**Background**

Briquette makers and small boiler houses get dry wood chips, bark and nut shells that are too coarse to press or burn well. They need a wood pulverizer: a stationary machine that turns such pieces into coarse meal. It is sold without motor, belts, guards, starter and safety switch, which the buyer's installer adds. Nails and small stones come with the feed now and then.

**Goals**

- Handle 800 kg/h of dry chips up to 50 mm long.
- All meal passes a sieve with 10 mm round holes.
- Meal runs out by itself, with no scraping or shaking.
- One person opens the machine for service, pulling with at most 250 N.
- Wearing parts are changed on site with the rotating assembly in place. Nothing carried by hand in this work weighs over 25 kg.
- Works cost is at most €6,000 without the drive, at 60 machines a year.

**Constraints**

- Drive: a 30 kW electric motor through three SPB belts, which pull with 2.8 kN in all, backwards and down. The motor weighs about 230 kg and stands on the machine's own base, in a free space of 500 mm lengthways by 800 mm across.
- Feed: a movable belt conveyor, 500 mm wide, whose head can be set up to 2.4 m above the floor. Sometimes a worker on the floor feeds with a fork.
- Outlet: a trough on the floor along one long side, 120 mm high and standing 100 mm clear of the base.
- Transport: assembled, it fits within 2.6 m long, 1.5 m wide and 2.4 m high, and weighs at most 800 kg.
- Room: a dry, dusty shed with a ceiling at 3.5 m, which also has to clear the machine while it is being opened.
- Fixing: M16 floor anchors.

## Design

## What 30 kW and a stray nail ask for

Dry wood breaks well under blows at 65 to 90 m/s. I take 1,800 rpm (188.5 rad/s) and a 400 mm tip radius, which gives 75 m/s. The torque is 30,000 / 188.5 = 160 N·m. The main load cases are centrifugal force, belt pull beside the far bearing, and iron in the feed.

| Choice | Taken | Alternative | Why it loses |
|---|---|---|---|
| Tool | swinging hammers | fixed hammers | a nail meets the whole rotor; its 32 hammers alone store 45 kJ, against 1.4 kJ in one hammer free to fold back |
| Rotor | 400 mm radius, 1,800 rpm | 300 mm, 2,400 rpm | same tip speed, but 24 % less screen |
| Outlet | gravity | fan | takes part of the 30 kW and needs a dust separator, against the cost limit |
| Access | hinged, sprung hood | hinged, unsprung | about 687 N·m of weight on a 1.03 m lever is 667 N; the limit is 250 N |
| Casing | 5 mm plate | 10 mm plate | 3.84 m² of casing gains 150 kg and brings about 686 kg to 836 kg; the limit is 800 kg |

## Thirty-two hammers, each with its own track

Four rods carry eight hammers each. Every hammer sweeps a track of its own, at most 24 mm from the next. Each rod carries the same four spacer layouts in a different order, so each rod's load is centred on the rotor's middle.

A hammer weighs 0.94 kg with its centre at 282.5 mm, so it pulls with 0.94 × 0.2825 × 188.5² = 9.4 kN. Taken as a simple beam between two discs, a rod sees 478 N·m from two hammers and 274 N·m from itself and its spacers. On a 30 mm bar that is about 285 MPa. Mild steel would yield, so the rods are hardened and tempered 42CrMo4.

The hammers are C45 with a hard skin and a tough core. A hole at each end gives four working corners.

## Keeping the meal under 10 mm

The screen has 4,032 holes of 8 mm and wraps 179.5° round the rotor: 360 cm² per kW, of which 68 cm² is open. It clears the hammer corners by 15 mm. Ahead of it, a hardened anvil stands 9 mm from them and breaks the feed before it reaches the screen.

At 3 mm thick the screen weighs 21 kg. At 4 mm it would weigh 27 kg, over the limit for carrying. With the hood open it slides out round the rotor by two hand holes.

Five breaker bars line the hood, each held by four M8 screws from outside. Welded in, they would have to be cut out when worn. With the hood open, the two under the inlet are 2.5 m up and are changed from a step. A push towards the feed of 155 × 0.6 / 0.97 = 96 N at that height would start the hood shut, so the manual has it strapped back to the stand before any work under it.

## A plain shaft inside a welded drum

A stepped shaft needs turning and shoulders. I use one length of 50 mm ground bar instead: bearings sit on adapter sleeves, hubs and pulley on taper bushes. This saves machining at 60 a year. At the far hub's keyway, belt pull and rotor weight give at most about 300 N·m, or 28 MPa, even if their moments add up.

Five discs and four 100 mm tubes are welded into a drum that stiffens the bar. I estimate the first critical speed on the frame at 2,600 to 3,000 rpm.

## The outlet sets the height

The chute floor starts under the far side plate and ends beyond the near rail, 1,017 mm away. At 37.5° it falls 780 mm. With the trough below, that makes the stand 920 mm high. The hopper's end walls fall at 54°, and a 35° baffle leads meal from the near side into the chute.

The feed tray rises at 32.5°, so pieces slide if friction is below tan 32.5° = 0.64. It widens to 676 mm for the conveyor. A slit rubber flap stops pieces thrown back.

## A seat that lets the motor slide

The top rails are 840 mm apart, and a motor's feet can't span them. Two cross channels carry two bars, slotted for a motor of IEC frame size 200 L, the usual one for 30 kW with two or four poles. It slides 80 mm to tighten the belts. The bars are 60 × 25 mm and weigh 11 kg together; a 10 mm plate in their place would weigh 14 kg and be a fifth as stiff.

## A hood that one person can swing

The hood weighs about 115 kg. It turns on one 50 mm pin opposite the feed. Two torsion springs on that pin, wound 72° when shut, give 2 × 4.9 × 72 = 706 N·m against about 687 N·m of weight. They unwind as it opens. At 90° it lies past its balance point, on stops.

## Materials and processes

Sixty a year pays for no castings or press tools of our own, so most pieces are cut from stock and welded.

| Pieces | Material | Process | What it asks of the shape |
|---|---|---|---|
| Rails, legs, angles, struts, bars | S235 | saw, drill, MIG weld | stock sections, straight or mitred cuts |
| Motor bars | S235 | saw, mill slots, MIG weld | stock section |
| Casing plates, lugs, ribs | S235 | laser; end walls folded | few thicknesses |
| Chute, spout, inlet roof; tray | S235; tray S355 | laser, press brake | 3 mm inside radius on 3 mm sheet |
| Wrapper | S235 | laser, rolls | one radius |
| Screen | wear steel 450 HB | laser, rolls | 8 mm webs along each row |
| Discs, disc spacers | S235 | laser and bore; saw and face | disc bore and rod holes in one set-up |
| Shaft | C45 | saw, mill keyways | no steps |
| Rods | 42CrMo4 | saw, cross drill | stock diameter |
| Hammers, anvil, breaker bars | C45 | cut, bore or tap, induction harden | holes finished while soft |
| Hood springs | spring steel | wind from 16 mm wire | straight legs and hooks |
| Flap | natural rubber | cut from sheet | flat |

Bought: SN 511 plummer blocks with spherical roller bearings, weld-on hubs and taper bushes, a three-groove SPB pulley, keys, collars, shims, pins and fasteners.

## Getting it together

1. Weld the stand, the body and the hood. Set the hood's lap strips and lugs while it lies on its own body. Paint.
2. Lower the body off centre, then slide it down and across so that the spout passes under the near top rail. Bolt it down.
3. Fit the anvil, then slide in the screen.
4. Weld the drum, clamp it on the shaft and balance it. Feed in rods, hammers and spacers, then shim and pin the rods.
5. Fit collars and bearings, lower the rotor in, bolt it down and fit the pulley.
6. Screw the breaker bars into the hood. Hold the hood 72° open on a hoist, hook in the slack springs and push the pin through. Close and bolt the hood.

## Check against the brief

| Target | Verdict |
|---|---|
| 800 kg/h | to be tested; I expect about 1 t/h |
| 10 mm sieve | met: 8 mm holes; the gap behind the hand holes narrows to 3 mm |
| Nails and small stones | to be tested before release: hammers fold back, but screen and anvil are not proven against them; the tray has holes for the buyer's plate magnet, which catches no stones |
| Meal runs out by itself | to be tested; the least slope is 32°, in the baffle's corners |
| 250 N to open | to be tested; estimated 50 N at the handles for most of the way, and 155 N to start it back by the rim, 0.6 m from the pin |
| Wearing parts changed with rotor in place | met: the top rod draws out 69 mm above the pulley, and the breaker bars unscrew from outside the hood |
| 25 kg by hand | met: the screen, 21 kg |
| €6,000 | not costed; stock sections, plain shaft and gravity outlet serve it |
| Motor space and drive | space met: 620 × 940 mm free, with slotted bars for the motor's feet; drive not shown yet: 71 MPa at the pulley key counts only the running 160 N·m, and the torque of starting and jams must be set against what key, shaft and cast-iron bush can bear |
| Conveyor | met: tray lip at 2.05 m, side corners at 2.17 m |
| Trough | met: lip 137 mm high, 130 mm beyond the stand |
| Transport size | met: 2,280 × 1,270 × 2,170 mm |
| 800 kg | to be summed again: 686 kg by estimate, without the changes asked for below |
| 3.5 m ceiling | met: the tray lip swings through 3.16 m |
| M16 anchors | met: six holes |

Weak spots, all still open:

- The open tray's lip is 731 mm from the hammers, within an arm's reach for someone on a platform. Feed from the floor or by conveyor only. A longer tray would lift a lip that is already awkward for a fork. Closing the tray in would shut the fork out, since this near the hammers ISO 13857 allows no opening over 40 mm. A fixed fence round the feed end must keep everyone beyond an arm's reach of the hammers; whether the fork still feeds over it must be tried.
- The 5 mm casing saves mass, but is not proven against a broken hammer. The wrapper, end walls, inlet and chute must be made strong enough to hold one, by sum and test, with a chain curtain behind the flap, as a hammer that breaks off near the top flies into the inlet; a heavier hood needs stronger springs.
- With the motor on the unbraced stand, I estimate a twisting mode at 31 to 34 Hz, close to the running 30 Hz. Bearing vibration must be measured in the first run. Before that, diagonal braces must lift this mode well clear of 30 Hz. Their size has to be worked out for the whole stand, as they also lift slower sway modes towards 30 Hz.
- The open hood's handles are 2.57 m up, so the end of the swing is done by the rim or from a step. A handle within reach from the floor must replace both, still with at most 250 N. A grip on the cheek that ends up 1.8 m high has only 0.265 m of lever for a level pull, and would take 155 × 0.6 / 0.265 = 351 N. So handle and springs have to be worked out together, for the heavier hood.
- The rotor coasts for minutes, and the hood lock comes only with the buyer's drive. Two plates at the hood joint, one on the body and one on the hood, are its seat; the installer drills them for a lock that opens only at standstill. The manual forbids running the mill without that lock.
- The hood joint has no gasket, so wood dust can leak into the shed, and a nail or stone can strike sparks in the dust inside. The joint must get a gasket, and the explosion risk must be assessed, with whatever venting or spark protection it calls for. Damp meal may lodge on the baffle; if it does in the outlet test, the baffle must be made steeper.

## Hammers not yet safely shut in

The model that follows has neither the stronger casing with its chain curtain, nor the fence, the braces, the gasket and the handle asked for above. All of them hold up its release, as does the explosion assessment with any venting or spark protection it calls for. Together they may add at most 114 kg, or the mill passes 800 kg; mass and cost have to be summed with them in.

design.py (build123d, millimetres) builds the pieces and their assembly, and ends with product, the parts list, where each made piece names the folder of its shop programs. Part 1 of 2:

FILE: design.py
"""Wood pulverizer: a swing-hammer mill with gravity discharge, sold without motor, belts, guards and hood switch."""

from math import asin, atan, cos, degrees, hypot, radians, sin, sqrt, tan

from build123d import *
from build123d.topology import SkipClean


X, Y, Z = Vector(1, 0, 0), Vector(0, 1, 0), Vector(0, 0, 1)
UP, DOWN = (Align.CENTER, Align.CENTER, Align.MIN), (Align.CENTER, Align.CENTER, Align.MAX)

# Stock
THIN, SHEET, PLATE, THICK = 2, 3, 5, 10
WEB = 5  # wall of all channels and angles; they are drawn without root radii
CHANNEL, END_CHANNEL, POST = (100, 50), (80, 40), (10, 50)
ANGLE, JOINT_ANGLE, STRUT_ANGLE = 50, 40, 35
M6, M8, M10, M16 = 6, 8, 10, 16
CLEAR = {M6: 6.6, M8: 9, M10: 11, M16: 17.5}

# Stand
STAND_L, STAND_W, STAND_H = 2000, 940, 920
STAND_X, POST_X = 230, 490  # from the rotor's axis
LEG_L = STAND_H - 2 * CHANNEL[0]
END_RAIL_ZS = END_CHANNEL[0] / 2, STAND_H - END_CHANNEL[0] / 2
CORNER_PLATE, CORNER_PLATE_L = (WEB, CHANNEL[1] - WEB), CHANNEL[0] - 2 * WEB - 1
BODY_BOLTS, BOLT_GAUGE = [190 * k for k in range(-2, 3)], 28
ANCHORS = (-850, 0, 850)  # holes for M16 floor anchors

# Seat for a foot-mounted motor of IEC frame size 200 L: two cross beams carry two slotted bars, on which it slides to tighten the belts
MOTOR_X, MOTOR_Y, MOTOR_FEET, MOTOR_SLOT = 920, 245, (318, 305), (98, CLEAR[M16])
MOTOR_BAR, MOTOR_BEAM_X = (60, 25), 215  # the beams' webs stand clear of the nuts under the slots

# Body
HOOD_R, AXIS_Z, RIM_Z, KNEE_Z = 440, 1535, 1460, 1180
SIDE_Y = STAND_W / 2 - CHANNEL[1]
INNER_R, INNER_Y = HOOD_R - PLATE, SIDE_Y - PLATE
CORNER_L = RIM_Z - STAND_H - 2 * ANGLE
WALL_LEAN = 36
THROAT = HOOD_R - (KNEE_Z - STAND_H) * tan(radians(WALL_LEAN))
NOTCH_R = 28  # 3 mm clear of the shaft

# Plummer blocks SN 511 with bearings 22211 K on adapter sleeves H 311, for a 50 mm shaft, and their shelves
BLOCK_H, BLOCK_L, BLOCK_W, BLOCK_FOOT, BLOCK_BOLTS = 70, 255, 70, 28, 210
BLOCK_Y, BLOCK_HUB, BLOCK_TOP, BLOCK_SLOT = 500, 95, 130, (23, 18)
RING_D, RING_W, ADAPTER, ADAPTER_NUT = 68, 25, (55, 45), (75, 12)
SHELF_L, SHELF_W, SHELF_T = 340, 70, 15
SHELF_Z = AXIS_Z - BLOCK_H - SHELF_T
SHELF_Y = (STAND_W + SHELF_W) / 2
STOP, STOP_L, STOP_GAP = 20, 60, 3  # the gaps let the blocks be set to the anvil, and are then shimmed
GUSSET = (110, 130)
STRUT_RISE = SHELF_Z - STAND_H - WEB
STRUT_L, STRUT_LEAN = hypot(STRUT_RISE, SHELF_W), degrees(atan(SHELF_W / STRUT_RISE))
NAMEPLATE, NAMEPLATE_UP = (300, 180), 60

# Outlet chute; heights count from the top of the stand
CHUTE_SLOPE, CHUTE_LEAN, ROOF_SLOPE = 37.5, 6, 44
CHUTE_TOP_Y, ROOF_Y, SEAM_Y, MOUTH_Y, LIP_Y = SIDE_Y - SHEET, -175, -455, -562, -600
SPOUT_RISE = 0.78  # share of the mouth's edge that belongs to the spout
BAFFLE_SLOPE = 35

# Shaft: one plain length of ground shafting, 50 h9, on which all seats run true; adapter sleeves and taper bushes clamp on it as sold
SHAFT_D, SHAFT_L, NEAR_END, CENTRE_HOLE = 50, 1250, 650, (4, 10, 8)
FAR_END = SHAFT_L - NEAR_END
KEY_W, KEY_H, KEY_DEPTH, KEY_L = 14, 9, 5.5, 40  # DIN 6885 A for 50 mm
KEYWAY_R = SHAFT_D / 2 - KEY_DEPTH + KEY_H + 0.3
# A DIN 705 A collar runs clear outside each notch and flings dust off; the rotor draws air in there, and nothing rubs
COLLAR_D, COLLAR_W, COLLAR_Y, SET_SCREW_L = 80, 18, 434, 16

# Rotor: 75 m/s at the hammer tips at 1800 rpm. Discs, spacers and hubs are welded into a drum, which stiffens the shaft
SWING_R, ROD_R, RODS = 400, 200, 4
ROD_ANGLES = [(k + 0.5) * 360 / RODS for k in range(RODS)]
DISC_D, DISC_BORE, DISCS, DISC_PITCH, FIXTURE_R = 490, 90, 5, 188, 160
DISC_YS = [(k - (DISCS - 1) / 2) * DISC_PITCH for k in range(DISCS)]
STACK_END = DISC_YS[-1] + THICK / 2
DISC_SPACER_D, DISC_SPACER_WALL, DISC_SPACER_L = 100, 4, DISC_PITCH - THICK
HUB_L, HUB_FLANGE, HUB_PLAY = 32, (95, 12), 0.05  # weld-on hub WH 20 for taper bush 2012
HUB_Y = STACK_END + HUB_FLANGE[1] - HUB_L / 2
WEIGHT, WEIGHT_L, WEIGHT_R = (40, 10), 50, 125
ROD_D, ROD_HOLE, ROD_L, ROD_PIN, ROD_FLOAT = 30, 30.5, 802, (6, 45), 0.5
SHIM = (30.1, 42, 2.5)  # DIN 988; thinner or more rings take up the tolerance of the discs' plate
ROD_PIN_Y = STACK_END + SHIM[2] + ROD_FLOAT + ROD_PIN[0] / 2
HAMMER_W, HAMMER_T = 70, 8
HAMMER_SWING = 180 - degrees(asin((DISC_SPACER_D + HAMMER_W) / 2 / ROD_R))
HAMMER_L = SWING_R - ROD_R + HAMMER_W / 2
TRACK, SIDE_PLAY = 24, 0.5  # eight tracks between two discs, one for each hammer
PIPE_D, PIPE_WALL = 40, 4.5
SHORT_L, MIDDLE_L, LONG_L = (room - SIDE_PLAY for room in (TRACK, 2 * TRACK, 4 * TRACK - HAMMER_T))

# Pulley: 224 mm datum diameter, three ISO 4183 grooves, taper bush 2517; 30 kW needs SPB belts
PULLEY_D, PULLEY_W, RIM_BORE, BUSH_L = 231, 63, 172, 45
GROOVES, GROOVE_PITCH, GROOVE_W, GROOVE_DEPTH, GROOVE_ANGLE = 3, 19, 16.4, 17.5, 38
PULLEY_Y = FAR_END - BUSH_L
KEY_YS = (-HUB_Y, HUB_Y, PULLEY_Y + KEY_L / 2)

# Screen: it slides in from the back between ledges and guides, up to the anvil; its other end stands above the joint, with two hand holes
SCREEN_R, SCREEN_W, SCREEN_WRAP, SCREEN_TURN = 417, 2 * INNER_Y - 6, 179.5, 8.5
HOLE_D, HOLE_PITCH, HOLES, ROWS, ROW_STEP, MARGIN = 8, 16, 48, 84, 1.9, 3  # step and margin in degrees
GRIP, GRIP_PITCH, GRIP_ANGLE = (100, 28), 400, SCREEN_WRAP - 5
CRADLE_R, LEDGE, GUIDE, GUIDE_PLAY = SCREEN_R + SHEET, 14, 10, 2
LEDGE_R, GUIDE_R = CRADLE_R + LEDGE / 2, SCREEN_R - GUIDE_PLAY - GUIDE / 2
RIB_H, RIB_DROP, RIB_YS = 40, 63, (-240, 0, 240)
ANVIL, SCREEN_BAR, BAR_L = (40, 25), (60, 12), 2 * (INNER_Y - LEDGE) - 4
RIM_SCREWS, RIM_SCREW_DROP = [110 * k for k in range(-3, 4)], 48
ANVIL_DROP = RIB_DROP - ANVIL[0] / 2

# Hood; its lap strips and lugs are set and welded while it lies clamped on its own body
HOOD_Y = INNER_Y + 1  # inside of the cheeks; the lap strips pass the body
STRIP, STRIP_L, STRIP_FLARE = (40, 5), 394, 4
HANDLE, HANDLE_L, HANDLE_LEG_L, HANDLE_Y, HANDLE_ANGLE = 16, 125, 56, 333, 13.5
KEEPER, KEEPER_ANGLE = (20, 20), 10
BREAKER, BREAKER_L, BREAKER_ANGLES = (30, 15), 800, (164, 173, 25, 50, 75)  # two under the inlet, three at the back
BREAKER_SCREWS = [220 * (k - 1.5) for k in range(4)]  # clear of the hood's lugs, springs and handle legs
HOOD_BOLT_Y, JOINT_GAUGE = 445, 23
LOCK_PLATE, LOCK_X, LOCK_GAP = (140, 80), -420, 2  # seat for the buyer's hood lock, at the joint's near end
HINGE_X, HINGE_Y, EYE_R, LUG_GAP, HOOD_OPEN = 535, 235, 40, 2, 90
HINGE_HOLE, HINGE_PIN_D, HINGE_PIN_L = 50.6, 50, 555
FORK = 3 * THICK + 2 * LUG_GAP
HEEL = 75  # reach of the lugs that stop the open hood
LUG_DROP, LUG_WRAP = 345, 50  # the lugs spread its load down the wall and round the hood

# Two torsion springs on the hinge pin, of 4.9 Nm a degree each, are wound up by the shut hood and unwind as it opens.
# Shut, they lift with 710 Nm against its weight's 690; nowhere do the handles need 100 N
WIRE, COIL_R, COIL_PITCH, COILS, WIND_UP = 16, 38, 17, 9, 72
SPRING_LEG, HOOK_R, HOOK_L, HOOK_HOLE, HOOK_EYE = 212, 32, 32, 16.5, 28
WALL_LEG_LEAN, HOOD_LEG_LEAN = 25, 40
COIL_ANGLE = 360 * COILS + WALL_LEG_LEAN + HOOD_LEG_LEAN
COIL_L = COIL_PITCH * COIL_ANGLE / 360
SPRING_Y = HINGE_Y - THICK / 2 - HOOK_R - COIL_L
WALL_HOOK = Vector(COIL_R, -SPRING_LEG).rotate(Axis.Z, -WALL_LEG_LEAN)
HOOD_HOOK = Vector(COIL_R, SPRING_LEG).rotate(Axis.Z, HOOD_LEG_LEAN)

# Feed tray and inlet; x runs up the tray's floor, z stands square on it.
# Floor and sides run flush into the hood, and the window's edges lie back from them, so that no edge faces the feed
INLET_ANGLE, TRAY_SLOPE = 19, 32.5
TRAY_L, TRAY_HALF, TRAY_CORNER, TRAY_CORNER_R = 700, 338, (724, 126), 15
INLET_HALF, INLET_H, CREASE_X = 218, 255, (77, 129)
MAGNET_HOLES, MAGNET_X, ROOF_BOLT = [112 * (k - 1.5) for k in range(4)], 47, (37, 207)
ROOF_L, ROOF_TAB, LIP_H, LIP_W = 155, 72, 45, 476
ROOF_FALL = degrees(atan((INLET_H - TRAY_CORNER[1]) / (TRAY_CORNER[0] - CREASE_X[1])))
RIDGE = Vector(CREASE_X[1] + SHEET * tan(radians(ROOF_FALL / 2)), 0, INLET_H + SHEET)
LIP = Plane(RIDGE + X.rotate(Axis.Y, ROOF_FALL) * ROOF_L, Y, X.rotate(Axis.Y, TRAY_SLOPE))  # plumb, with y up
FLAP_W, FLAP_L, FLAP_STRIPS, FLAP_OPEN = 428, 252, 8, 70
FLAP_CLAMP, FLAP_SCREWS = (30, 3), [(140 * (k - 1.5), -28) for k in range(4)]
HOOD_CENTRE = (-HOOD_R * cos(radians(TRAY_SLOPE - INLET_ANGLE)), HOOD_R * sin(radians(TRAY_SLOPE - INLET_ANGLE)))
WINDOW_W, WINDOW_Z = 2 * INLET_HALF + 2, (1, INLET_H - SHEET)
WINDOW_X = [HOOD_CENTRE[0] + sqrt(HOOD_R**2 - (z - HOOD_CENTRE[1]) ** 2) for z in WINDOW_Z]
WINDOW = [180 - TRAY_SLOPE - degrees(asin((z - HOOD_CENTRE[1]) / HOOD_R)) for z in WINDOW_Z[::-1]]


# ---- Lengths of stock, centred along z


def channel(size, length):
    with BuildPart() as bar:
        with BuildSketch():
            Rectangle(*size, align=(Align.CENTER, Align.MIN))
            with Locations((0, WEB)):
                Rectangle(size[0] - 2 * WEB, size[1], align=(Align.CENTER, Align.MIN), mode=Mode.SUBTRACT)
        extrude(amount=length / 2, both=True)
    return bar.part


def angle(leg, length, holes=(), d=0, gauge=0):
    with BuildPart() as bar:
        with BuildSketch():
            Rectangle(leg, WEB, align=Align.MIN)
            Rectangle(WEB, leg, align=Align.MIN)
        extrude(amount=length / 2, both=True)
        for z in holes:
            with Locations(Plane((gauge, 0, z), z_dir=Y)):
                Hole(d / 2)
    return bar.part


def flat_bar(width, thickness, length, holes=(), d=0, x=0):
    with BuildPart() as bar:
        Box(width, thickness, length)
        for z in holes:
            with Locations(Plane((x, 0, z), z_dir=Y)):
                Hole(d / 2)
    return bar.part


def tube(d, bore, length):
    with BuildPart() as bar:
        Cylinder(d / 2, length)
        Hole(bore / 2)
    return bar.part


# ---- Sheet-metal features


def fold(a, b, first, second):
    """Adds the bend at the corner a-b of two panels with these normals; gives the edge where each panel starts."""
    radius = 2 * SHEET
    to_axis = (first + second) * (radius / (1 + first.dot(second)))
    edges = [[p + to_axis - normal * radius for p in (a, b)] for normal in (first, second)]
    section = Face(Wire.make_polygon(edges[0] + [p + first * SHEET for p in edges[0][::-1]]))
    revolve(section, Axis(a + to_axis, first.cross(second)), first.get_angle(second))
    return edges


def panel(corners, normal):
    """Adds a flat panel of sheet."""
    extrude(Face(Wire.make_polygon(corners)), SHEET, normal)


# ---- Stand


def make_bottom_rail():
    with BuildPart() as rail:
        add(channel(CHANNEL, STAND_L))
        with Locations(*[Plane((-CHANNEL[0] / 2, BOLT_GAUGE, z), z_dir=-X) for z in ANCHORS]):
            Hole(CLEAR[M16] / 2, WEB)
    return rail.part


def top_rail(side):
    with BuildPart() as rail:
        add(channel(CHANNEL, STAND_L))
        with Locations(*[Plane((CHANNEL[0] / 2, BOLT_GAUGE, side * (STAND_X - x)), z_dir=X) for x in BODY_BOLTS]):
            Hole(CLEAR[M10] / 2, WEB)
    return rail.part


def make_near_top_rail():
    return top_rail(-1)


def make_far_top_rail():
    return top_rail(1)


def make_end_rail():
    return channel(END_CHANNEL, STAND_W)


def make_back_rail():
    with BuildPart() as rail:
        add(make_end_rail())
        for end in (-1, 1):
            split(bisect_by=Plane((0, 0, end * STAND_W / 2), z_dir=(0, -1, -end)))
    return rail.part


def make_corner_plate():  # closes a long rail's end, and ties the leg's flange to the shallower end rail
    return flat_bar(*CORNER_PLATE, CORNER_PLATE_L)


def make_leg():
    return channel(CHANNEL, LEG_L)


def make_post():
    return flat_bar(*POST, LEG_L)


def make_motor_beam():
    return channel(END_CHANNEL, 2 * SIDE_Y)


def make_motor_bar():
    with BuildPart() as bar:
        Box(2 * (MOTOR_BEAM_X + END_CHANNEL[1]), *MOTOR_BAR)
        with BuildSketch(), GridLocations(MOTOR_FEET[0], 0, 2, 1):
            SlotOverall(*MOTOR_SLOT)
        extrude(amount=MOTOR_BAR[1], both=True, mode=Mode.SUBTRACT)
    return bar.part


# ---- Body


def make_side_plate():
    with BuildPart() as plate:
        with BuildSketch():
            Rectangle(2 * HOOD_R, AXIS_Z - STAND_H, align=(Align.CENTER, Align.MIN))
            Circle(NOTCH_R, mode=Mode.SUBTRACT)
        extrude(amount=PLATE)
    return plate.part


def make_end_wall():
    with BuildPart() as wall:
        with BuildSketch():
            with BuildLine():
                FilletPolyline((0, 0), (0, KNEE_Z - AXIS_Z), (THROAT - HOOD_R, STAND_H - AXIS_Z), radius=2 * PLATE)
                offset(amount=PLATE, side=Side.RIGHT)
            make_face()
        extrude(amount=INNER_Y, both=True)
        with Locations(*[Plane((0, -RIM_SCREW_DROP, z), z_dir=X) for z in RIM_SCREWS]):
            Hole(CLEAR[M8] / 2)
    return wall.part


def make_foot_angle():
    return angle(ANGLE, 2 * HOOD_R, BODY_BOLTS, CLEAR[M10], BOLT_GAUGE)


def make_rim_angle():
    return angle(ANGLE, 2 * HOOD_R)


def make_end_angle():
    return angle(ANGLE, STAND_W)


def make_corner_angle():
    return angle(ANGLE, CORNER_L)


def make_feed_joint_angle():
    return angle(JOINT_ANGLE, STAND_W, (-HOOD_BOLT_Y, HOOD_BOLT_Y), NUT_PILOT[0], JOINT_GAUGE)


def make_back_joint_angle():
    return angle(JOINT_ANGLE, STAND_W)


def make_shelf():
    return flat_bar(SHELF_W, SHELF_T, SHELF_L, (-BLOCK_BOLTS / 2, BLOCK_BOLTS / 2), CLEAR[M16], BLOCK_Y - SHELF_Y)


def make_gusset():
    with BuildPart() as gusset:
        with BuildSketch():
            Polygon((0, 0), (0, -GUSSET[1]), (WEB, -GUSSET[1]), (GUSSET[0], -WEB), (GUSSET[0], 0), align=None)
            Rectangle(2 * WEB, 2 * (SHELF_Z - RIM_Z + ANGLE), mode=Mode.SUBTRACT)  # steps over the rim angle
        extrude(amount=THICK / 2, both=True)
    return gusset.part


def strut(cut):
    with BuildPart() as bar:
        add(angle(STRUT_ANGLE, STRUT_L + STRUT_ANGLE))
        for end in (-1, 1):
            split(bisect_by=Plane((0, 0, end * STRUT_L / 2), z_dir=cut * -end))
    return bar.part


def make_left_strut():
    return strut(Z.rotate(Axis.X, -STRUT_LEAN))


def make_right_strut():
    return strut(Z.rotate(Axis.X, STRUT_LEAN))


def make_stop_block():
    return flat_bar(STOP, STOP, STOP_L)


def make_nameplate():
    with BuildPart() as plate:
        with BuildSketch():
            RectangleRounded(*NAMEPLATE, 2)
        extrude(amount=THIN)
    return plate.part


def half_hoop(radius, side):
    with BuildPart() as hoop:
        with BuildSketch(Plane.XZ):
            with Locations((radius, 0)):
                Rectangle(side, side)
        revolve(revolution_arc=180)
    return hoop.part


def make_ledge():  # carries the screen's edge
    return half_hoop(LEDGE_R, LEDGE)


def make_screen_guide():  # keeps the screen's edge on its ledge
    return half_hoop(GUIDE_R, GUIDE)


def make_screen_rib():  # backs the screen; its end is the anvil's seat
    with BuildPart() as rib:
        with BuildSketch():
            Circle(CRADLE_R + RIB_H)
            Circle(CRADLE_R, mode=Mode.SUBTRACT)
            with Locations((0, -RIB_DROP)):
                Rectangle(2 * INNER_R, HOOD_R, align=(Align.CENTER, Align.MAX), mode=Mode.INTERSECT)
        extrude(amount=THICK / 2, both=True)
    return rib.part


def make_anvil():  # 9 mm from the hammers, it breaks the feed ahead of the screen; turned round, it has a second edge
    return flat_bar(*ANVIL, BAR_L, RIM_SCREWS, M8, ANVIL_DROP - RIM_SCREW_DROP)


def make_screen_bar():  # closes the gap behind the screen's end; plug welded through the back wall's holes
    return flat_bar(*SCREEN_BAR, BAR_L)


def screen_band(start, arc):
    with BuildPart() as band:
        with BuildSketch(Plane.XZ.rotated((0, 0, start))):
            with Locations((SCREEN_R + SHEET / 2, 0)):
                Rectangle(SHEET, SCREEN_W)
        revolve(revolution_arc=arc)
    return band.part


def make_screen():  # round holes in staggered rows
    last = MARGIN + ROWS * ROW_STEP
    with BuildPart() as row:
        add(screen_band(-ROW_STEP / 2, ROW_STEP))
        with Locations(Plane((CRADLE_R, 0, HOLE_PITCH / 4), Y, X)), GridLocations(0, HOLE_PITCH, 1, HOLES):
            Hole(HOLE_D / 2, 2 * SHEET)
    with BuildPart() as end:
        add(screen_band(last, SCREEN_WRAP - last))
        with BuildSketch(Plane.YZ.rotated((0, 0, GRIP_ANGLE))), GridLocations(0, GRIP_PITCH, 1, 2):
            SlotOverall(*GRIP, rotation=90)
        extrude(amount=HOOD_R, mode=Mode.SUBTRACT)
    rows = [Rot(Z=MARGIN + (k + 0.5) * ROW_STEP) * Rot(X=180 * k) * row.part for k in range(ROWS)]
    with SkipClean():
        return screen_band(0, MARGIN).fuse(*rows, end.part, glue=True)


# ---- Outlet chute

FLOOR_UP, SIDE_IN = Z.rotate(Axis.X, CHUTE_SLOPE), -X.rotate(Axis.Y, CHUTE_LEAN)
ROOF_UP, BAFFLE_UP = Z.rotate(Axis.X, ROOF_SLOPE), Z.rotate(Axis.X, -BAFFLE_SLOPE)


def chute_side(y, z):
    return Vector(THROAT + z * tan(radians(CHUTE_LEAN)), y, z)


def floor_corner(y):
    return chute_side(y, (y - CHUTE_TOP_Y) * tan(radians(CHUTE_SLOPE)) - SHEET * FLOOR_UP.Z)


def roof_corner(y):
    return chute_side(y, (y - ROOF_Y) * tan(radians(ROOF_SLOPE)))


def across(points):
    """An outline from its half at +x."""
    return [*points, *[Vector(-p.X, p.Y, p.Z) for p in points[::-1]]]


SPOUT_TIP = floor_corner(LIP_Y) + (roof_corner(MOUTH_Y) - floor_corner(LIP_Y)) * SPOUT_RISE

def make_chute():
    tongue = 16  # the floor runs on past the folds, up to the side plate
    with BuildPart() as chute:
        floor, side = fold(floor_corner(SEAM_Y), floor_corner(CHUTE_TOP_Y - tongue), FLOOR_UP, SIDE_IN)
        panel([*side, chute_side(side[1].Y, 0), roof_corner(ROOF_Y), roof_corner(MOUTH_Y), SPOUT_TIP], SIDE_IN)
        mirror(about=Plane.YZ)
        panel(across([*floor, floor_corner(CHUTE_TOP_Y) - X * 2 * SHEET]), FLOOR_UP)
    return chute.part


def make_spout():
    with BuildPart() as spout:
        floor, side = fold(floor_corner(LIP_Y), floor_corner(SEAM_Y), FLOOR_UP, SIDE_IN)
        panel([*side, SPOUT_TIP], SIDE_IN)
        mirror(about=Plane.YZ)
        panel(across(floor), FLOOR_UP)
    return spout.part


def make_chute_roof():
    with BuildPart() as roof:
        panel(across([roof_corner(y) + X * (SHEET / SIDE_IN.X) for y in (MOUTH_Y, ROOF_Y)]), ROOF_UP)
    return roof.part


def make_baffle():  # leads the meal from the near side plate into the chute
    low = Vector(0, ROOF_Y, 0) + ROOF_UP * SHEET
    high = low + Vector(0, -1, tan(radians(BAFFLE_SLOPE))) * (INNER_Y + low.Y)
    lean = radians(WALL_LEAN)
    with BuildPart() as baffle:
        panel(across([p + X * (THROAT - PLATE / cos(lean) + p.Z * tan(lean)) for p in (low, high)]), BAFFLE_UP)
    return baffle.part


# ---- Rotor


def make_shaft():  # z counts from the rotor's middle; the lathe takes 300 mm, so its ends stay as sawn
    pilot, mouth, depth = CENTRE_HOLE
    with BuildPart() as shaft:
        with Locations(Plane.YX.offset(NEAR_END)):
            Cylinder(SHAFT_D / 2, SHAFT_L, align=DOWN)
            CounterSinkHole(pilot / 2, mouth / 2, depth, counter_sink_angle=90)
            with Locations((0, 0, -depth)):
                Cone(0, pilot / 2, 0.3 * pilot, align=DOWN, mode=Mode.SUBTRACT)
        with BuildSketch(Plane.YZ.offset(SHAFT_D / 2 - KEY_DEPTH)), Locations(*[(0, y) for y in KEY_YS]):
            SlotOverall(KEY_L, KEY_W, rotation=90)
        extrude(amount=KEY_H, mode=Mode.SUBTRACT)
    return shaft.part


def make_rotor_disc():
    with BuildPart() as disc:
        add(tube(DISC_D, DISC_BORE, THICK))
        with PolarLocations(ROD_R, RODS, ROD_ANGLES[0]):
            Hole(ROD_HOLE / 2)
        with PolarLocations(FIXTURE_R, RODS):  # for the boring fixture
            Hole(CLEAR[M6] / 2)
    return disc.part


def make_disc_spacer():
    return tube(DISC_SPACER_D, DISC_SPACER_D - 2 * DISC_SPACER_WALL, DISC_SPACER_L)


def make_balance_weight():  # a pair corrects up to 39 kg mm
    return flat_bar(*WEIGHT, WEIGHT_L)

def make_hammer_rod():
    with BuildPart() as rod:
        Cylinder(ROD_D / 2, ROD_L)
        with Locations(Plane((0, 0, ROD_PIN_Y), z_dir=Y), Plane((0, 0, -ROD_PIN_Y), z_dir=Y)):
            Hole(ROD_PIN[0] / 2)
    return rod.part


def make_hammer(eye=ROD_HOLE):  # a hard skin on a tough core; a hole at each end gives four working corners
    with BuildPart() as hammer:
        with BuildSketch():
            with Locations(((HAMMER_L - HAMMER_W) / 2, 0)):
                RectangleRounded(HAMMER_L, HAMMER_W, 1)
                with GridLocations(HAMMER_L - HAMMER_W, 0, 2, 1):
                    Circle(eye / 2, mode=Mode.SUBTRACT)
        extrude(amount=HAMMER_T / 2, both=True)
    return hammer.part


def make_short_spacer():
    return tube(PIPE_D, PIPE_D - 2 * PIPE_WALL, SHORT_L)


def make_middle_spacer():
    return tube(PIPE_D, PIPE_D - 2 * PIPE_WALL, MIDDLE_L)


def make_long_spacer():
    return tube(PIPE_D, PIPE_D - 2 * PIPE_WALL, LONG_L)


# ---- Hood


def make_cheek():
    with BuildPart() as cheek:
        with BuildSketch():
            Circle(HOOD_R)
            Circle(NOTCH_R, mode=Mode.SUBTRACT)
            split(bisect_by=Plane.ZX)
        extrude(amount=PLATE)
    return cheek.part


def make_wrapper():
    with BuildPart() as wrapper:
        with BuildSketch(Plane.XZ):
            with Locations((HOOD_R - PLATE / 2, 0)):
                Rectangle(PLATE, 2 * HOOD_Y)
        revolve(revolution_arc=180)
        with BuildSketch(Plane.XZ.rotated((0, 0, WINDOW[0]))):
            with Locations((HOOD_R, 0)):
                Rectangle(4 * PLATE, WINDOW_W)
        revolve(revolution_arc=WINDOW[1] - WINDOW[0], mode=Mode.SUBTRACT)
        for a in BREAKER_ANGLES:
            out = X.rotate(Axis.Z, a)
            with Locations(*[Plane(out * (HOOD_R + PLATE) + Z * z, z_dir=out) for z in BREAKER_SCREWS]):
                Hole(CLEAR[M8] / 2, 3 * PLATE)
    return wrapper.part


def make_lap_strip():  # its lower edge stands off, and leads the hood onto the body
    return flat_bar(*STRIP, STRIP_L)


def make_handle_bar():
    return flat_bar(HANDLE, HANDLE, HANDLE_L)


def make_handle_leg():
    return flat_bar(HANDLE, HANDLE, HANDLE_LEG_L)


def make_keeper():  # traps the screen's end when the hood is shut
    return flat_bar(*KEEPER, BREAKER_L)


def make_lock_plate():  # blank; the installer drills it for his lock
    return flat_bar(*LOCK_PLATE, PLATE)


def make_breaker_bar():  # screwed on through the wrapper, so that it can be changed
    return flat_bar(*BREAKER, BREAKER_L, BREAKER_SCREWS, M8)


def make_body_lug():  # steps over the end angle; its tail carries the hood's stop
    wall, shelf, seat = HOOD_R - HINGE_X, RIM_Z - AXIS_Z, -EYE_R - STOP
    root, notch = wall + WEB, wall + ANGLE + WEB
    with BuildPart() as lug:
        with BuildSketch():
            Polygon((root, -WEB), (root, shelf), (notch, shelf), (notch, shelf - THICK), (wall, shelf - THICK - ANGLE), (wall, -LUG_DROP),
                    (wall + THICK, -LUG_DROP), (HEEL, shelf), (HEEL, seat), (EYE_R, seat), (EYE_R, 0), (0, -WEB), align=None)
            Circle(EYE_R)
            Circle(HINGE_HOLE / 2, mode=Mode.SUBTRACT)
        extrude(amount=THICK / 2, both=True)
    return lug.part


def make_hood_lug():  # takes a spring's hook; its back lands on the stop
    root, toe = HOOD_R + WEB - HINGE_X, X.rotate(Axis.Z, LUG_WRAP) * (HOOD_R + THICK) - X * HINGE_X
    with BuildPart() as lug:
        with BuildSketch():
            Polygon((root, WEB), (0, WEB), (EYE_R, 0), (EYE_R, HEEL), HOOD_HOOK + (X + Y) * HOOK_EYE, toe,
                    (-HINGE_X, JOINT_ANGLE), (root, JOINT_ANGLE), align=None)
            Circle(EYE_R)
            Circle(HINGE_HOLE / 2, mode=Mode.SUBTRACT)
            with Locations(HOOD_HOOK):
                Circle(HOOK_HOLE / 2, mode=Mode.SUBTRACT)
            with Locations((-HINGE_X, 0)):
                Circle(HOOD_R, mode=Mode.SUBTRACT)
        extrude(amount=THICK / 2, both=True)
    return lug.part


def make_spring_lug():  # takes a spring's other hook, and spans the wall from the end angle to the knee
    wall, top = HOOD_R - HINGE_X, RIM_Z - ANGLE - AXIS_Z
    with BuildPart() as lug:
        with BuildSketch():
            Polygon((wall, top), (wall, -LUG_DROP), (wall + THICK, -LUG_DROP), WALL_HOOK + (X - Y) * HOOK_EYE,
                    WALL_HOOK + (X + Y) * HOOK_EYE, (wall + THICK, top), align=None)
            with Locations(WALL_HOOK):
                Circle(HOOK_HOLE / 2, mode=Mode.SUBTRACT)
        extrude(amount=THICK / 2, both=True)
    return lug.part


def make_hinge_pin():  # runs through both hinges, and is the springs' arbor
    with BuildPart() as pin:
        Cylinder(HINGE_PIN_D / 2, HINGE_PIN_L)
    return pin.part


def make_near_hood_spring():  # right-hand wound
    with BuildPart() as spring:
        with BuildLine() as wire:
            coil = Helix(COIL_PITCH, COIL_L, COIL_R)
            for end, way in ((0, -1), (1, 1)):
                along = Y.rotate(Axis.Z, end * COIL_ANGLE) * way
                root, knee = coil @ end + along * WIRE / 2, coil @ end + along * SPRING_LEG
                Spline(coil @ end, root, tangents=(coil % end * way, along))
                FilletPolyline(root, knee, knee + Z * (HOOK_R + HOOK_L), radius=HOOK_R)
        with BuildSketch(Plane((COIL_R, -SPRING_LEG, HOOK_R + HOOK_L))):
            Circle(WIRE / 2)
        sweep(path=wire.wire())
    return spring.part


def make_far_hood_spring():  # left-hand wound
    return mirror(make_near_hood_spring(), Plane.XY)


# ---- Inlet and tray


def make_tray():  # its floor runs on under the inlet cheeks, up to the wrapper
    half, end = INLET_HALF + SHEET, WINDOW_X[0]
    knee, top, lip = Vector(CREASE_X[0], half, 0), Vector(CREASE_X[1], half, INLET_H), Vector(TRAY_L, TRAY_HALF, 0)
    inward = (lip - knee).cross(top - knee).normalized()
    corner = Plane(knee, z_dir=inward).intersect(Axis((TRAY_CORNER[0], 0, TRAY_CORNER[1]), Y))
    with BuildPart() as tray:
        floor, foot = fold(knee, lip, Z, inward)
        panel([(end, 0, 0), (end, WINDOW_W / 2, 0), knee - X * SHEET, *floor, (floor[1].X, 0, 0)], Z)
        panel([*foot, corner, top], inward)
        fillet(tray.edges().filter_by(Axis(corner, inward)).sort_by_distance(corner)[0], TRAY_CORNER_R)
        mirror(about=Plane.XZ)
        with Locations(*[(MAGNET_X, y) for y in MAGNET_HOLES]):  # for the buyer's plate magnet
            Hole(CLEAR[M6] / 2)
    return tray.part


def make_inlet_cheek():  # butt welded to the tray's side, and dressed flush inside
    with BuildPart() as cheek:
        with BuildSketch():
            Polygon((-CREASE_X[0], SHEET), (CREASE_X[0] - 1, SHEET), (CREASE_X[1], INLET_H), (-CREASE_X[0], INLET_H), align=None)
            with Locations(HOOD_CENTRE):
                Circle(HOOD_R, mode=Mode.SUBTRACT)
        extrude(amount=SHEET / 2, both=True)
        with Locations(ROOF_BOLT):
            Hole(CLEAR[M8] / 2)
    return cheek.part


def make_inlet_roof():  # bolted by its tabs, it lies on the tray's sides; the flap hangs from its lip
    start, end = (Vector(x, INLET_HALF, RIDGE.Z) for x in (WINDOW_X[1] + 1, RIDGE.X - 4 * SHEET))
    fall, lap = -Z.rotate(Axis.Y, ROOF_FALL), 10
    with BuildPart() as roof:
        top, tab = fold(start, end, -Z, -Y)
        ridge, slope = fold(RIDGE, RIDGE + Y * top[0].Y, -Z, fall)
        eave, lip = fold(LIP.origin + Y * LIP_W / 2, LIP.origin, fall, -LIP.z_dir)
        panel([(start.X, 0, start.Z), *top, *ridge[::-1]], -Z)
        panel([*tab, end - (X + Z) * ROOF_TAB / 2, end - (X / 2 + Z) * ROOF_TAB, start + (X / 4 - Z) * ROOF_TAB], -Y)
        panel([*slope, slope[1] + Y * lap, eave[0] + Y * lap, *eave], fall)
        panel([*lip, *[LIP.from_local_coords((x, -LIP_H)) for x in (0, LIP_W / 2)]], -LIP.z_dir)
        mirror(about=Plane.XZ)
        with Locations(Plane((ROOF_BOLT[0], 0, ROOF_BOLT[1]), z_dir=Y)):
            Hole(CLEAR[M8] / 2)
        with Locations(LIP), Locations(*FLAP_SCREWS):
            Hole(M6 / 2, SHEET)
    return roof.part


def make_flap():  # a slit rubber curtain: it hangs plumb, just clear of the floor, and stops what is thrown back
    top = FLAP_SCREWS[0][1] + FLAP_CLAMP[0] / 2
    with BuildPart() as flap:
        with BuildSketch():
            Polygon(*across([Vector(FLAP_W / 2, -FLAP_L), Vector(FLAP_W / 2, -0.7 * FLAP_L), Vector(LIP_W / 2, -LIP_H), Vector(LIP_W / 2, top)]), align=None)
            with Locations((0, -FLAP_L)), GridLocations(FLAP_W / FLAP_STRIPS, 0, FLAP_STRIPS - 1, 1):
                SlotOverall(1.5 * FLAP_L, SHEET, rotation=90, mode=Mode.SUBTRACT)
        extrude(amount=SHEET)
        with Locations(*FLAP_SCREWS):
            Hole(CLEAR[M6] / 2)
    return flap.part


def make_flap_clamp():
    return flat_bar(*FLAP_CLAMP, LIP_W, [x for x, _ in FLAP_SCREWS], CLEAR[M6])


# ---- Bought parts

HEX = {M8: (13, 5.3), M10: (16, 6.4), M16: (24, 10)}  # across flats, head
LOCK_NUT = {M8: (6.8, 2.4), M10: (8.4, 3), M16: (14.8, 4.8)}  # heights of the hexagon and of the collar with the nylon insert
WELD_NUT, NUT_PILOT = (17, 8), (12.5, 1.15)  # DIN 929 M10
FLANGE_HEAD, FLANGE, HOOD_BOLT_L, M10_PITCH = (15, 9.2), (22.3, 1.5), 25, 1.5  # DIN 6921 M10
BUTTON = {M6: (10.5, 3.3, 4), M8: (14, 4.4, 5)}  # head across and high, key
WASHER = (17, 30, 3)  # ISO 7089 for M16


def hexagon(flats, height):
    with BuildPart() as head:
        Cylinder(flats / sqrt(3), height, align=UP)
        chamfer(head.edges().filter_by(GeomType.CIRCLE), flats / 16)
        with BuildSketch():
            RegularPolygon(flats / 2 - 0.01, 6, major_radius=False)
        extrude(amount=height, mode=Mode.INTERSECT)
    return head.part


def make_bolt(d, length):
    with BuildPart() as bolt:
        add(hexagon(*HEX[d]))
        Cylinder(d / 2, length, align=DOWN)
    return bolt.part


def make_hood_bolt():  # the serrations under its flange lock it; they are left off
    with BuildPart() as bolt:
        add(hexagon(*FLANGE_HEAD))
        Cylinder(FLANGE[0] / 2, FLANGE[1], align=UP)
        Cylinder(M10 / 2, HOOD_BOLT_L, align=DOWN)
    return bolt.part


def make_weld_nut():
    with BuildPart() as nut:
        add(hexagon(*WELD_NUT))
        Cylinder(NUT_PILOT[0] / 2 - 0.05, NUT_PILOT[1], align=DOWN)
        Hole(M10 / 2)
    return nut.part


def make_lock_nut(d):
    flats, (height, collar) = HEX[d][0], LOCK_NUT[d]
    with BuildPart() as nut:
        add(hexagon(flats, height))
        with Locations((0, 0, height)):
            Cone(0.47 * flats, 0.4 * flats, collar, align=UP)
        Hole(d / 2)
    return nut.part


def make_button_screw(d, length):
    head, height, key = BUTTON[d]
    with BuildPart() as screw:
        Cylinder(head / 2, height, align=UP)
        fillet(screw.edges().sort_by(Axis.Z)[-1], 0.85 * height)
        Cylinder(d / 2, length, align=DOWN)
        with BuildSketch(Plane.XY.offset(height)):
            RegularPolygon(key / 2, 6, major_radius=False)
        extrude(amount=-0.7 * height, mode=Mode.SUBTRACT)
    return screw.part


def make_set_screw(d, length):
    with BuildPart() as screw:
        Cylinder(d / 2, length, align=DOWN)
        with BuildSketch():
            RegularPolygon(d / 4, 6, major_radius=False)
        extrude(amount=-0.6 * d, mode=Mode.SUBTRACT)
    return screw.part


def make_washer(bore, d, thickness):
    with BuildPart() as washer:
        Cylinder(d / 2, thickness, align=UP)
        Hole(bore / 2)
    return washer.part


def make_spring_pin(d, length):  # slit and oversize when free; drawn whole, at the size of its hole
    return tube(d, 0.6 * d, length)


def make_key():
    with BuildPart() as key:
        with BuildSketch(Plane.YZ):
            SlotOverall(KEY_L - 0.2, KEY_W, rotation=90)
        extrude(amount=KEY_H)
    return key.part


def make_shaft_collar():
    with BuildPart() as collar:
        add(tube(COLLAR_D, SHAFT_D, COLLAR_W))
        with Locations(Plane.YZ.offset(COLLAR_D / 2)):
            Hole(M10 / 2, COLLAR_D / 2)
    return collar.part


def bush_bore():
    """Cuts the keyed bore of a tightened taper bush; the bush and its screws are drawn as one with their hub"""
    Cylinder(SHAFT_D / 2, 2 * BUSH_L, mode=Mode.SUBTRACT)
    Box(KEYWAY_R, KEY_W, 2 * BUSH_L, align=(Align.MIN, Align.CENTER, Align.CENTER), mode=Mode.SUBTRACT)


def make_rotor_hub():
    with BuildPart() as hub:
        Cylinder((DISC_BORE - HUB_PLAY) / 2, HUB_L)
        with Locations((0, 0, HUB_L / 2)):
            Cylinder(HUB_FLANGE[0] / 2, HUB_FLANGE[1], align=DOWN)
        bush_bore()
    return hub.part


def make_pulley():
    with BuildPart() as pulley:
        with BuildSketch(Plane.XZ):
            Rectangle(PULLEY_D / 2, PULLEY_W, align=Align.MIN)
            with Locations((PULLEY_D / 2 - GROOVE_DEPTH / 2, PULLEY_W / 2)), GridLocations(0, GROOVE_PITCH, 1, GROOVES):
                Trapezoid(GROOVE_W, GROOVE_DEPTH, 90 - GROOVE_ANGLE / 2, rotation=90, mode=Mode.SUBTRACT)
            with Locations((0, BUSH_L)):
                Rectangle(RIM_BORE / 2, PULLEY_W, align=Align.MIN, mode=Mode.SUBTRACT)
        revolve()
        bush_bore()
    return pulley.part


def make_plummer_block():  # it seals on the shaft at both sides; the near one locates and the far one floats, but they are drawn alike
    barrel_r, boss_r, lug_x, lug_r, lug_top, toe, blend = BLOCK_TOP - BLOCK_H, 52, 62, 16, 32, 10, 20
    with BuildPart() as block:
        with BuildSketch() as outline:
            Polygon((0, -BLOCK_H + 6), (50, -BLOCK_H + 6), (65, -BLOCK_H), (BLOCK_L / 2, -BLOCK_H), (BLOCK_L / 2, toe - BLOCK_H),
                    (BLOCK_L / 2 - 6, BLOCK_FOOT - BLOCK_H), (barrel_r + 8, BLOCK_FOOT - BLOCK_H), (barrel_r, 0), (0, 0), align=None)
            fillet(outline.vertices().sort_by_distance((barrel_r + 8, BLOCK_FOOT - BLOCK_H))[0], blend)
            mirror(about=Plane.YZ)
            Circle(barrel_r)
        extrude(amount=BLOCK_W / 2, both=True)
        Cylinder(boss_r, BLOCK_HUB)
        fillet([e for e in block.edges() if abs(e.center().Z) > BLOCK_HUB / 2 - 0.1], 5)
        with BuildSketch(Plane.ZX.offset(lug_top)):  # lugs of the cap
            SlotCenterToCenter(2 * lug_x, 2 * lug_r, rotation=90)
        extrude(amount=BLOCK_FOOT - BLOCK_H - lug_top)
        with Locations(Plane.ZX.offset(lug_top)), GridLocations(0, 2 * lug_x + 4, 1, 2):  # cap bolts
            add(hexagon(18, 8))
        with Locations(Plane.ZX.offset(barrel_r - 1)), Locations((20, 0)):  # grease nipple
            add(hexagon(11, 6))
            Cylinder(3, 15, align=UP)
        with BuildSketch(Plane.XZ), GridLocations(BLOCK_BOLTS, 0, 2, 1):
            SlotOverall(*BLOCK_SLOT)
        extrude(amount=BLOCK_H, mode=Mode.SUBTRACT)
        with Locations((0, 0, BLOCK_HUB / 2)):
            CounterBoreHole(SHAFT_D / 2 + 0.5, boss_r - 12, 3)
        Cylinder(RING_D / 2 + 0.05, RING_W + 0.1, mode=Mode.SUBTRACT)
        with Locations((0, 0, RING_W / 2 - 0.05)):
            Cylinder(ADAPTER_NUT[0] / 2 + 1, ADAPTER[1] - RING_W + 0.1, align=UP, mode=Mode.SUBTRACT)
    return block.part


def make_bearing_ring():  # the inner ring on its adapter sleeve, which a nut with a tab washer draws tight on the shaft
    with BuildPart() as ring:
        Cylinder(RING_D / 2, RING_W)
        for (d, length), z in ((ADAPTER, -RING_W / 2), (ADAPTER_NUT, RING_W / 2)):
            with Locations((0, 0, z)):
                Cylinder(d / 2, length, align=UP)
        Hole(SHAFT_D / 2)
    return ring.part


# ---- Assembly


def at(x, y, z, x_dir=X, y_dir=Y):
    """A place, with the ways that the piece's x and y point."""
    return Plane((x, y, z), x_dir, x_dir.cross(y_dir)).location


if __name__ == "__main__":
    SIDES, BOTH = (-1, 1), (Rot(Z=180), Rot())  # near then far, or feed end then back
    ROTOR = at(0, 0, AXIS_Z, Z, X)  # z runs along the shaft, to the far side
    HOOD = at(0, 0, AXIS_Z, X, Z)
    CHUTE = Pos(Z=STAND_H)
    TRAY = Pos(Z=AXIS_Z) * Rot(Y=INLET_ANGLE) * Pos(X=-HOOD_R) * Rot(Y=TRAY_SLOPE - INLET_ANGLE) * Rot(Z=180)
    FLAP = TRAY * LIP.location
    HINGE = at(HINGE_X, 0, AXIS_Z, X, Z)  # z runs along the pin, to the near side
    HANDLES = Pos(Z=AXIS_Z) * Rot(Y=HANDLE_ANGLE) * Pos(X=-HOOD_R)
    STRIPS = Pos(0, HOOD_Y + PLATE, AXIS_Z + STRIP[0] / 2) * Rot(X=STRIP_FLARE)
    STRUTS = Pos(0, -SHELF_Y, SHELF_Z - STRUT_RISE / 2) * Rot(X=STRUT_LEAN)
    rods = [ROTOR * Rot(Z=a) * Pos(X=ROD_R) for a in ROD_ANGLES]

    # Four layouts of a bay: shifted by a track or not, reversed or not. Each rod carries each once, so that all rods balance
    bays = [(rod * Pos(Z=y + DISC_PITCH / 2) * Rot(X=180 * (n // 2)), n % 2) for k, rod in enumerate(rods) for n, y in enumerate(DISC_YS[:-1], k)]
    hammers = [(bay * Pos(Z=(shift + k) * TRACK)).position for bay, shift in bays for k in (-3.5, 0.5)]
    keys = [ROTOR * Pos(SHAFT_D / 2 - KEY_DEPTH, 0, y) for y in KEY_YS]
    collars = [axis * Pos(Z=s * z) for axis, z in ((ROTOR, COLLAR_Y), (HINGE, (WIRE + COLLAR_W) / 2 - SPRING_Y), (HINGE, -HINGE_Y - (FORK + COLLAR_W) / 2)) for s in SIDES]
    corners = [Pos(STAND_X + x * (STAND_L - WEB) / 2, s * (STAND_W - CORNER_PLATE[1]) / 2, z)
               for s in SIDES for z in (CHANNEL[0] / 2, STAND_H - CHANNEL[0] / 2) for x in SIDES]
    body_bolts = [Pos(x, s * (SIDE_Y + BOLT_GAUGE), STAND_H) for s in SIDES for x in BODY_BOLTS]
    block_bolts = [Pos(x * BLOCK_BOLTS / 2, s * BLOCK_Y, SHELF_Z) for s in SIDES for x in SIDES]
    hood_bolts = [Pos(-HOOD_R - JOINT_GAUGE, s * HOOD_BOLT_Y, AXIS_Z) for s in SIDES]
    tray_bolts = [TRAY * at(ROOF_BOLT[0], -s * INLET_HALF, ROOF_BOLT[1], X, Z * s) for s in SIDES]

    def lining(size, angle):
        """The place of a bar whose back lies in the wrapper."""
        return HOOD * Rot(Z=angle - 90) * Pos(Y=sqrt(INNER_R**2 - size[0] ** 2 / 4) - size[1] / 2)

    bottom_rail, end_rail, back_rail, leg, post = make_bottom_rail(), make_end_rail(), make_back_rail(), make_leg(), make_post()
    corner_plate, motor_beam, motor_bar, lock_plate = make_corner_plate(), make_motor_beam(), make_motor_bar(), make_lock_plate()
    side_plate, end_wall, ledge, guide, rib = make_side_plate(), make_end_wall(), make_ledge(), make_screen_guide(), make_screen_rib()
    foot_angle, rim_angle, end_angle, corner_angle = make_foot_angle(), make_rim_angle(), make_end_angle(), make_corner_angle()
    feed_joint_angle, back_joint_angle = make_feed_joint_angle(), make_back_joint_angle()
    shelf, gusset, left_strut, right_strut, stop_block = make_shelf(), make_gusset(), make_left_strut(), make_right_strut(), make_stop_block()
    disc, disc_spacer, weight, hammer_rod, hammer = make_rotor_disc(), make_disc_spacer(), make_balance_weight(), make_hammer_rod(), make_hammer()
    short_spacer, middle_spacer, long_spacer = make_short_spacer(), make_middle_spacer(), make_long_spacer()

    cheek, lap_strip, handle_bar, handle_leg, inlet_cheek = make_cheek(), make_lap_strip(), make_handle_bar(), make_handle_leg(), make_inlet_cheek()
    breaker_bar, body_lug, hood_lug, spring_lug = make_breaker_bar(), make_body_lug(), make_hood_lug(), make_spring_lug()
    plummer_block, bearing_ring, hub, key, collar = make_plummer_block(), make_bearing_ring(), make_rotor_hub(), make_key(), make_shaft_collar()
    hood_bolt, weld_nut, set_screw, rod_pin = make_hood_bolt(), make_weld_nut(), make_set_screw(M10, SET_SCREW_L), make_spring_pin(*ROD_PIN)
    m8x20, m10x25, m16x70 = make_bolt(M8, 20), make_bolt(M10, 25), make_bolt(M16, 70)
    m6x10, m8x16, shim = make_button_screw(M6, 10), make_button_screw(M8, 16), make_washer(*SHIM)
    m8, m10, m16, washer = make_lock_nut(M8), make_lock_nut(M10), make_lock_nut(M16), make_washer(*WASHER)

    assembly = Compound(children=[
        *[at(STAND_X, s * SIDE_Y, CHANNEL[0] / 2, Z, Y * s) * bottom_rail for s in SIDES],  # Bottom rail
        at(STAND_X, -SIDE_Y, STAND_H - CHANNEL[0] / 2, Z, -Y) * make_near_top_rail(),  # Near top rail-1
        at(STAND_X, SIDE_Y, STAND_H - CHANNEL[0] / 2, Z, Y) * make_far_top_rail(),  # Far top rail-1
        *[at(STAND_X - STAND_L / 2, 0, z, Z, -X) * end_rail for z in END_RAIL_ZS],  # End rail
        *[at(STAND_X + STAND_L / 2, 0, z, Z, X) * back_rail for z in END_RAIL_ZS],  # Back rail
        *[at(STAND_X + x * (STAND_L - CHANNEL[0]) / 2, s * SIDE_Y, STAND_H / 2, X, Y * s) * leg for s in SIDES for x in SIDES],  # Leg
        *[Pos(POST_X, s * (SIDE_Y + POST[1] / 2), STAND_H / 2) * post for s in SIDES],  # Post
        *[place * corner_plate for place in corners],  # Corner plate
        *[at(MOTOR_X + x * MOTOR_BEAM_X, 0, STAND_H - END_CHANNEL[0] / 2, Z, X * x) * motor_beam for x in SIDES],  # Motor beam
        *[Pos(MOTOR_X, MOTOR_Y + s * MOTOR_FEET[1] / 2, STAND_H + MOTOR_BAR[1] / 2) * motor_bar for s in SIDES],  # Motor bar

        *[turn * at(0, INNER_Y, AXIS_Z, X, -Z) * side_plate for turn in BOTH],  # Side plate
        *[turn * at(HOOD_R, 0, AXIS_Z, X, Z) * end_wall for turn in BOTH],  # End wall
        *[turn * at(0, INNER_Y - LEDGE / 2, AXIS_Z, X, -Z) * ledge for turn in BOTH],  # Ledge
        *[turn * at(0, INNER_Y - GUIDE / 2, AXIS_Z, X, -Z) * guide for turn in BOTH],  # Screen guide
        *[at(0, y, AXIS_Z, X, Z) * rib for y in RIB_YS],  # Screen rib
        *[turn * at(0, SIDE_Y, STAND_H, Y, Z) * foot_angle for turn in BOTH],  # Foot angle
        *[turn * at(0, SIDE_Y, RIM_Z, Y, -Z) * rim_angle for turn in BOTH],  # Rim angle
        *[turn * at(HOOD_R, 0, z, X, way) * end_angle for z, way in ((STAND_H, Z), (RIM_Z, -Z)) for turn in BOTH],  # End angle
        *[at(x * (HOOD_R + WEB), s * SIDE_Y, (STAND_H + RIM_Z) / 2, -X * x, Y * s) * corner_angle for s in SIDES for x in SIDES],  # Corner angle
        *[at(-HOOD_R, 0, AXIS_Z, -X, Z * s) * feed_joint_angle for s in SIDES],  # Feed joint angle
        *[at(HOOD_R, 0, AXIS_Z, X, Z * s) * back_joint_angle for s in SIDES],  # Back joint angle
        *[turn * at(0, SHELF_Y, SHELF_Z + SHELF_T / 2, Y, Z) * shelf for turn in BOTH],  # Shelf
        *[turn * at(0, SIDE_Y, SHELF_Z, Y, Z) * gusset for turn in BOTH],  # Gusset
        *[turn * STRUTS * Pos(X=-SHELF_L / 2) * left_strut for turn in BOTH[::-1]],  # Left strut
        *[turn * STRUTS * at(SHELF_L / 2, 0, 0, -X) * right_strut for turn in BOTH[::-1]],  # Right strut
        STRUTS * at(0, 0, NAMEPLATE_UP, X, Z) * make_nameplate(),  # Nameplate-1
        *[at(LOCK_X, -(STAND_W + PLATE) / 2, AXIS_Z + s * (LOCK_PLATE[1] / 2 + LOCK_GAP), X, Z) * lock_plate for s in SIDES],  # Lock plate
        *[at(x * ((BLOCK_L + STOP) / 2 + STOP_GAP), s * SHELF_Y, AXIS_Z - BLOCK_H + STOP / 2, X, Z) * stop_block for s in SIDES for x in SIDES],  # Stop block
        *[at(HINGE_X + HEEL - STOP, s * HINGE_Y, AXIS_Z - EYE_R - STOP / 2, X, Z) * stop_block for s in SIDES],  # Stop block
        *[HINGE * Pos(Z=-s * HINGE_Y - e * (THICK + LUG_GAP)) * body_lug for s in SIDES for e in SIDES],  # Body lug
        *[HINGE * Pos(Z=-s * (HINGE_Y - COIL_L)) * spring_lug for s in SIDES],  # Spring lug
        CHUTE * make_chute(),  # Chute-1
        CHUTE * make_spout(),  # Spout-1
        CHUTE * make_chute_roof(),  # Chute roof-1
        CHUTE * make_baffle(),  # Baffle-1
        *[place * Pos(Z=WEB) * m10x25 for place in body_bolts],  # Body bolt
        *[place * Rot(X=180) * Pos(Z=WEB) * m10 for place in body_bolts],  # Body nut
        at(ANVIL[1] / 2 - INNER_R, 0, AXIS_Z - ANVIL_DROP, Z, X) * make_anvil(),  # Anvil-1
        at(INNER_R - SCREEN_BAR[1] / 2, 0, AXIS_Z - SCREEN_BAR[0] / 2, Z, X) * make_screen_bar(),  # Screen bar-1
        *[at(-HOOD_R, y, AXIS_Z - RIM_SCREW_DROP, Z, Y) * m8x16 for y in RIM_SCREWS],  # Rim screw
        HOOD * Rot(Z=SCREEN_TURN - 90 - SCREEN_WRAP / 2) * make_screen(),  # Screen-1

        ROTOR * make_shaft(),  # Shaft-1
        *[place * key for place in keys[:2]],  # Rotor key
        *[turn * ROTOR * Pos(Z=HUB_Y) * hub for turn in BOTH],  # Rotor hub
        *[ROTOR * Pos(Z=y) * disc for y in DISC_YS],  # Rotor disc
        *[ROTOR * Pos(Z=y + DISC_PITCH / 2) * disc_spacer for y in DISC_YS[:-1]],  # Disc spacer
        *[Pos(x * WEIGHT_R, s * (STACK_END + WEIGHT[1] / 2), AXIS_Z) * weight for s in SIDES for x in SIDES],  # Balance weight
        *[rod * hammer_rod for rod in rods],  # Hammer rod
        *[rod * at(0, 0, s * STACK_END, X, Y * s) * shim for s in SIDES for rod in rods],  # Rod shim
        *[rod * at(0, 0, s * ROD_PIN_Y, X, Z) * rod_pin for s in SIDES for rod in rods],  # Rod pin
        *[at(*pivot, -Z, X) * hammer for pivot in hammers],  # Hammer
        *[bay * Pos(Z=-3 * TRACK - HAMMER_T / 2 if shift else TRACK + HAMMER_T / 2) * short_spacer for bay, shift in bays],  # Short spacer
        *[bay * Pos(Z=(shift - 1.5) * TRACK) * long_spacer for bay, shift in bays],  # Long spacer
        *[bay * Pos(Z=2.5 * TRACK + HAMMER_T / 2) * middle_spacer for bay, _ in bays],  # Middle spacer
        *[place * collar for place in collars],  # Shaft collar
        *[place * at(SHAFT_D / 2 + SET_SCREW_L, 0, 0, Y, Z) * set_screw for place in collars],  # Set screw
        *[turn * at(0, BLOCK_Y, AXIS_Z, -X, Z) * plummer_block for turn in BOTH],  # Plummer block
        *[turn * ROTOR * Pos(Z=BLOCK_Y) * bearing_ring for turn in BOTH],  # Bearing ring
        *[place * Pos(Z=SHELF_T + BLOCK_FOOT) * washer for place in block_bolts],  # Block washer
        *[place * Pos(Z=SHELF_T + BLOCK_FOOT + WASHER[2]) * m16x70 for place in block_bolts],  # Block bolt
        *[place * Rot(X=180) * m16 for place in block_bolts],  # Block nut
        keys[2] * key,  # Pulley key-1
        ROTOR * Pos(Z=PULLEY_Y) * make_pulley(),  # Pulley-1

        *[turn * at(0, HOOD_Y, AXIS_Z, -X, Z) * cheek for turn in BOTH],  # Cheek
        HOOD * make_wrapper(),  # Wrapper-1
        *[turn * STRIPS * at(x * (HOOD_R - 2 - STRIP_L / 2), STRIP[1] / 2, -STRIP[0] / 2, Z) * lap_strip for turn in BOTH for x in SIDES],  # Lap strip
        *[HANDLES * at(-HANDLE_LEG_L - HANDLE / 2, s * HANDLE_Y, 0, X, Z) * handle_bar for s in SIDES],  # Handle bar
        *[HANDLES * at(-HANDLE_LEG_L / 2, s * HANDLE_Y + e * (HANDLE_L - HANDLE) / 2, 0, Y, Z) * handle_leg for s in SIDES for e in SIDES],  # Handle leg
        lining(KEEPER, KEEPER_ANGLE) * make_keeper(),  # Keeper-1
        *[lining(BREAKER, a) * breaker_bar for a in BREAKER_ANGLES],  # Breaker bar
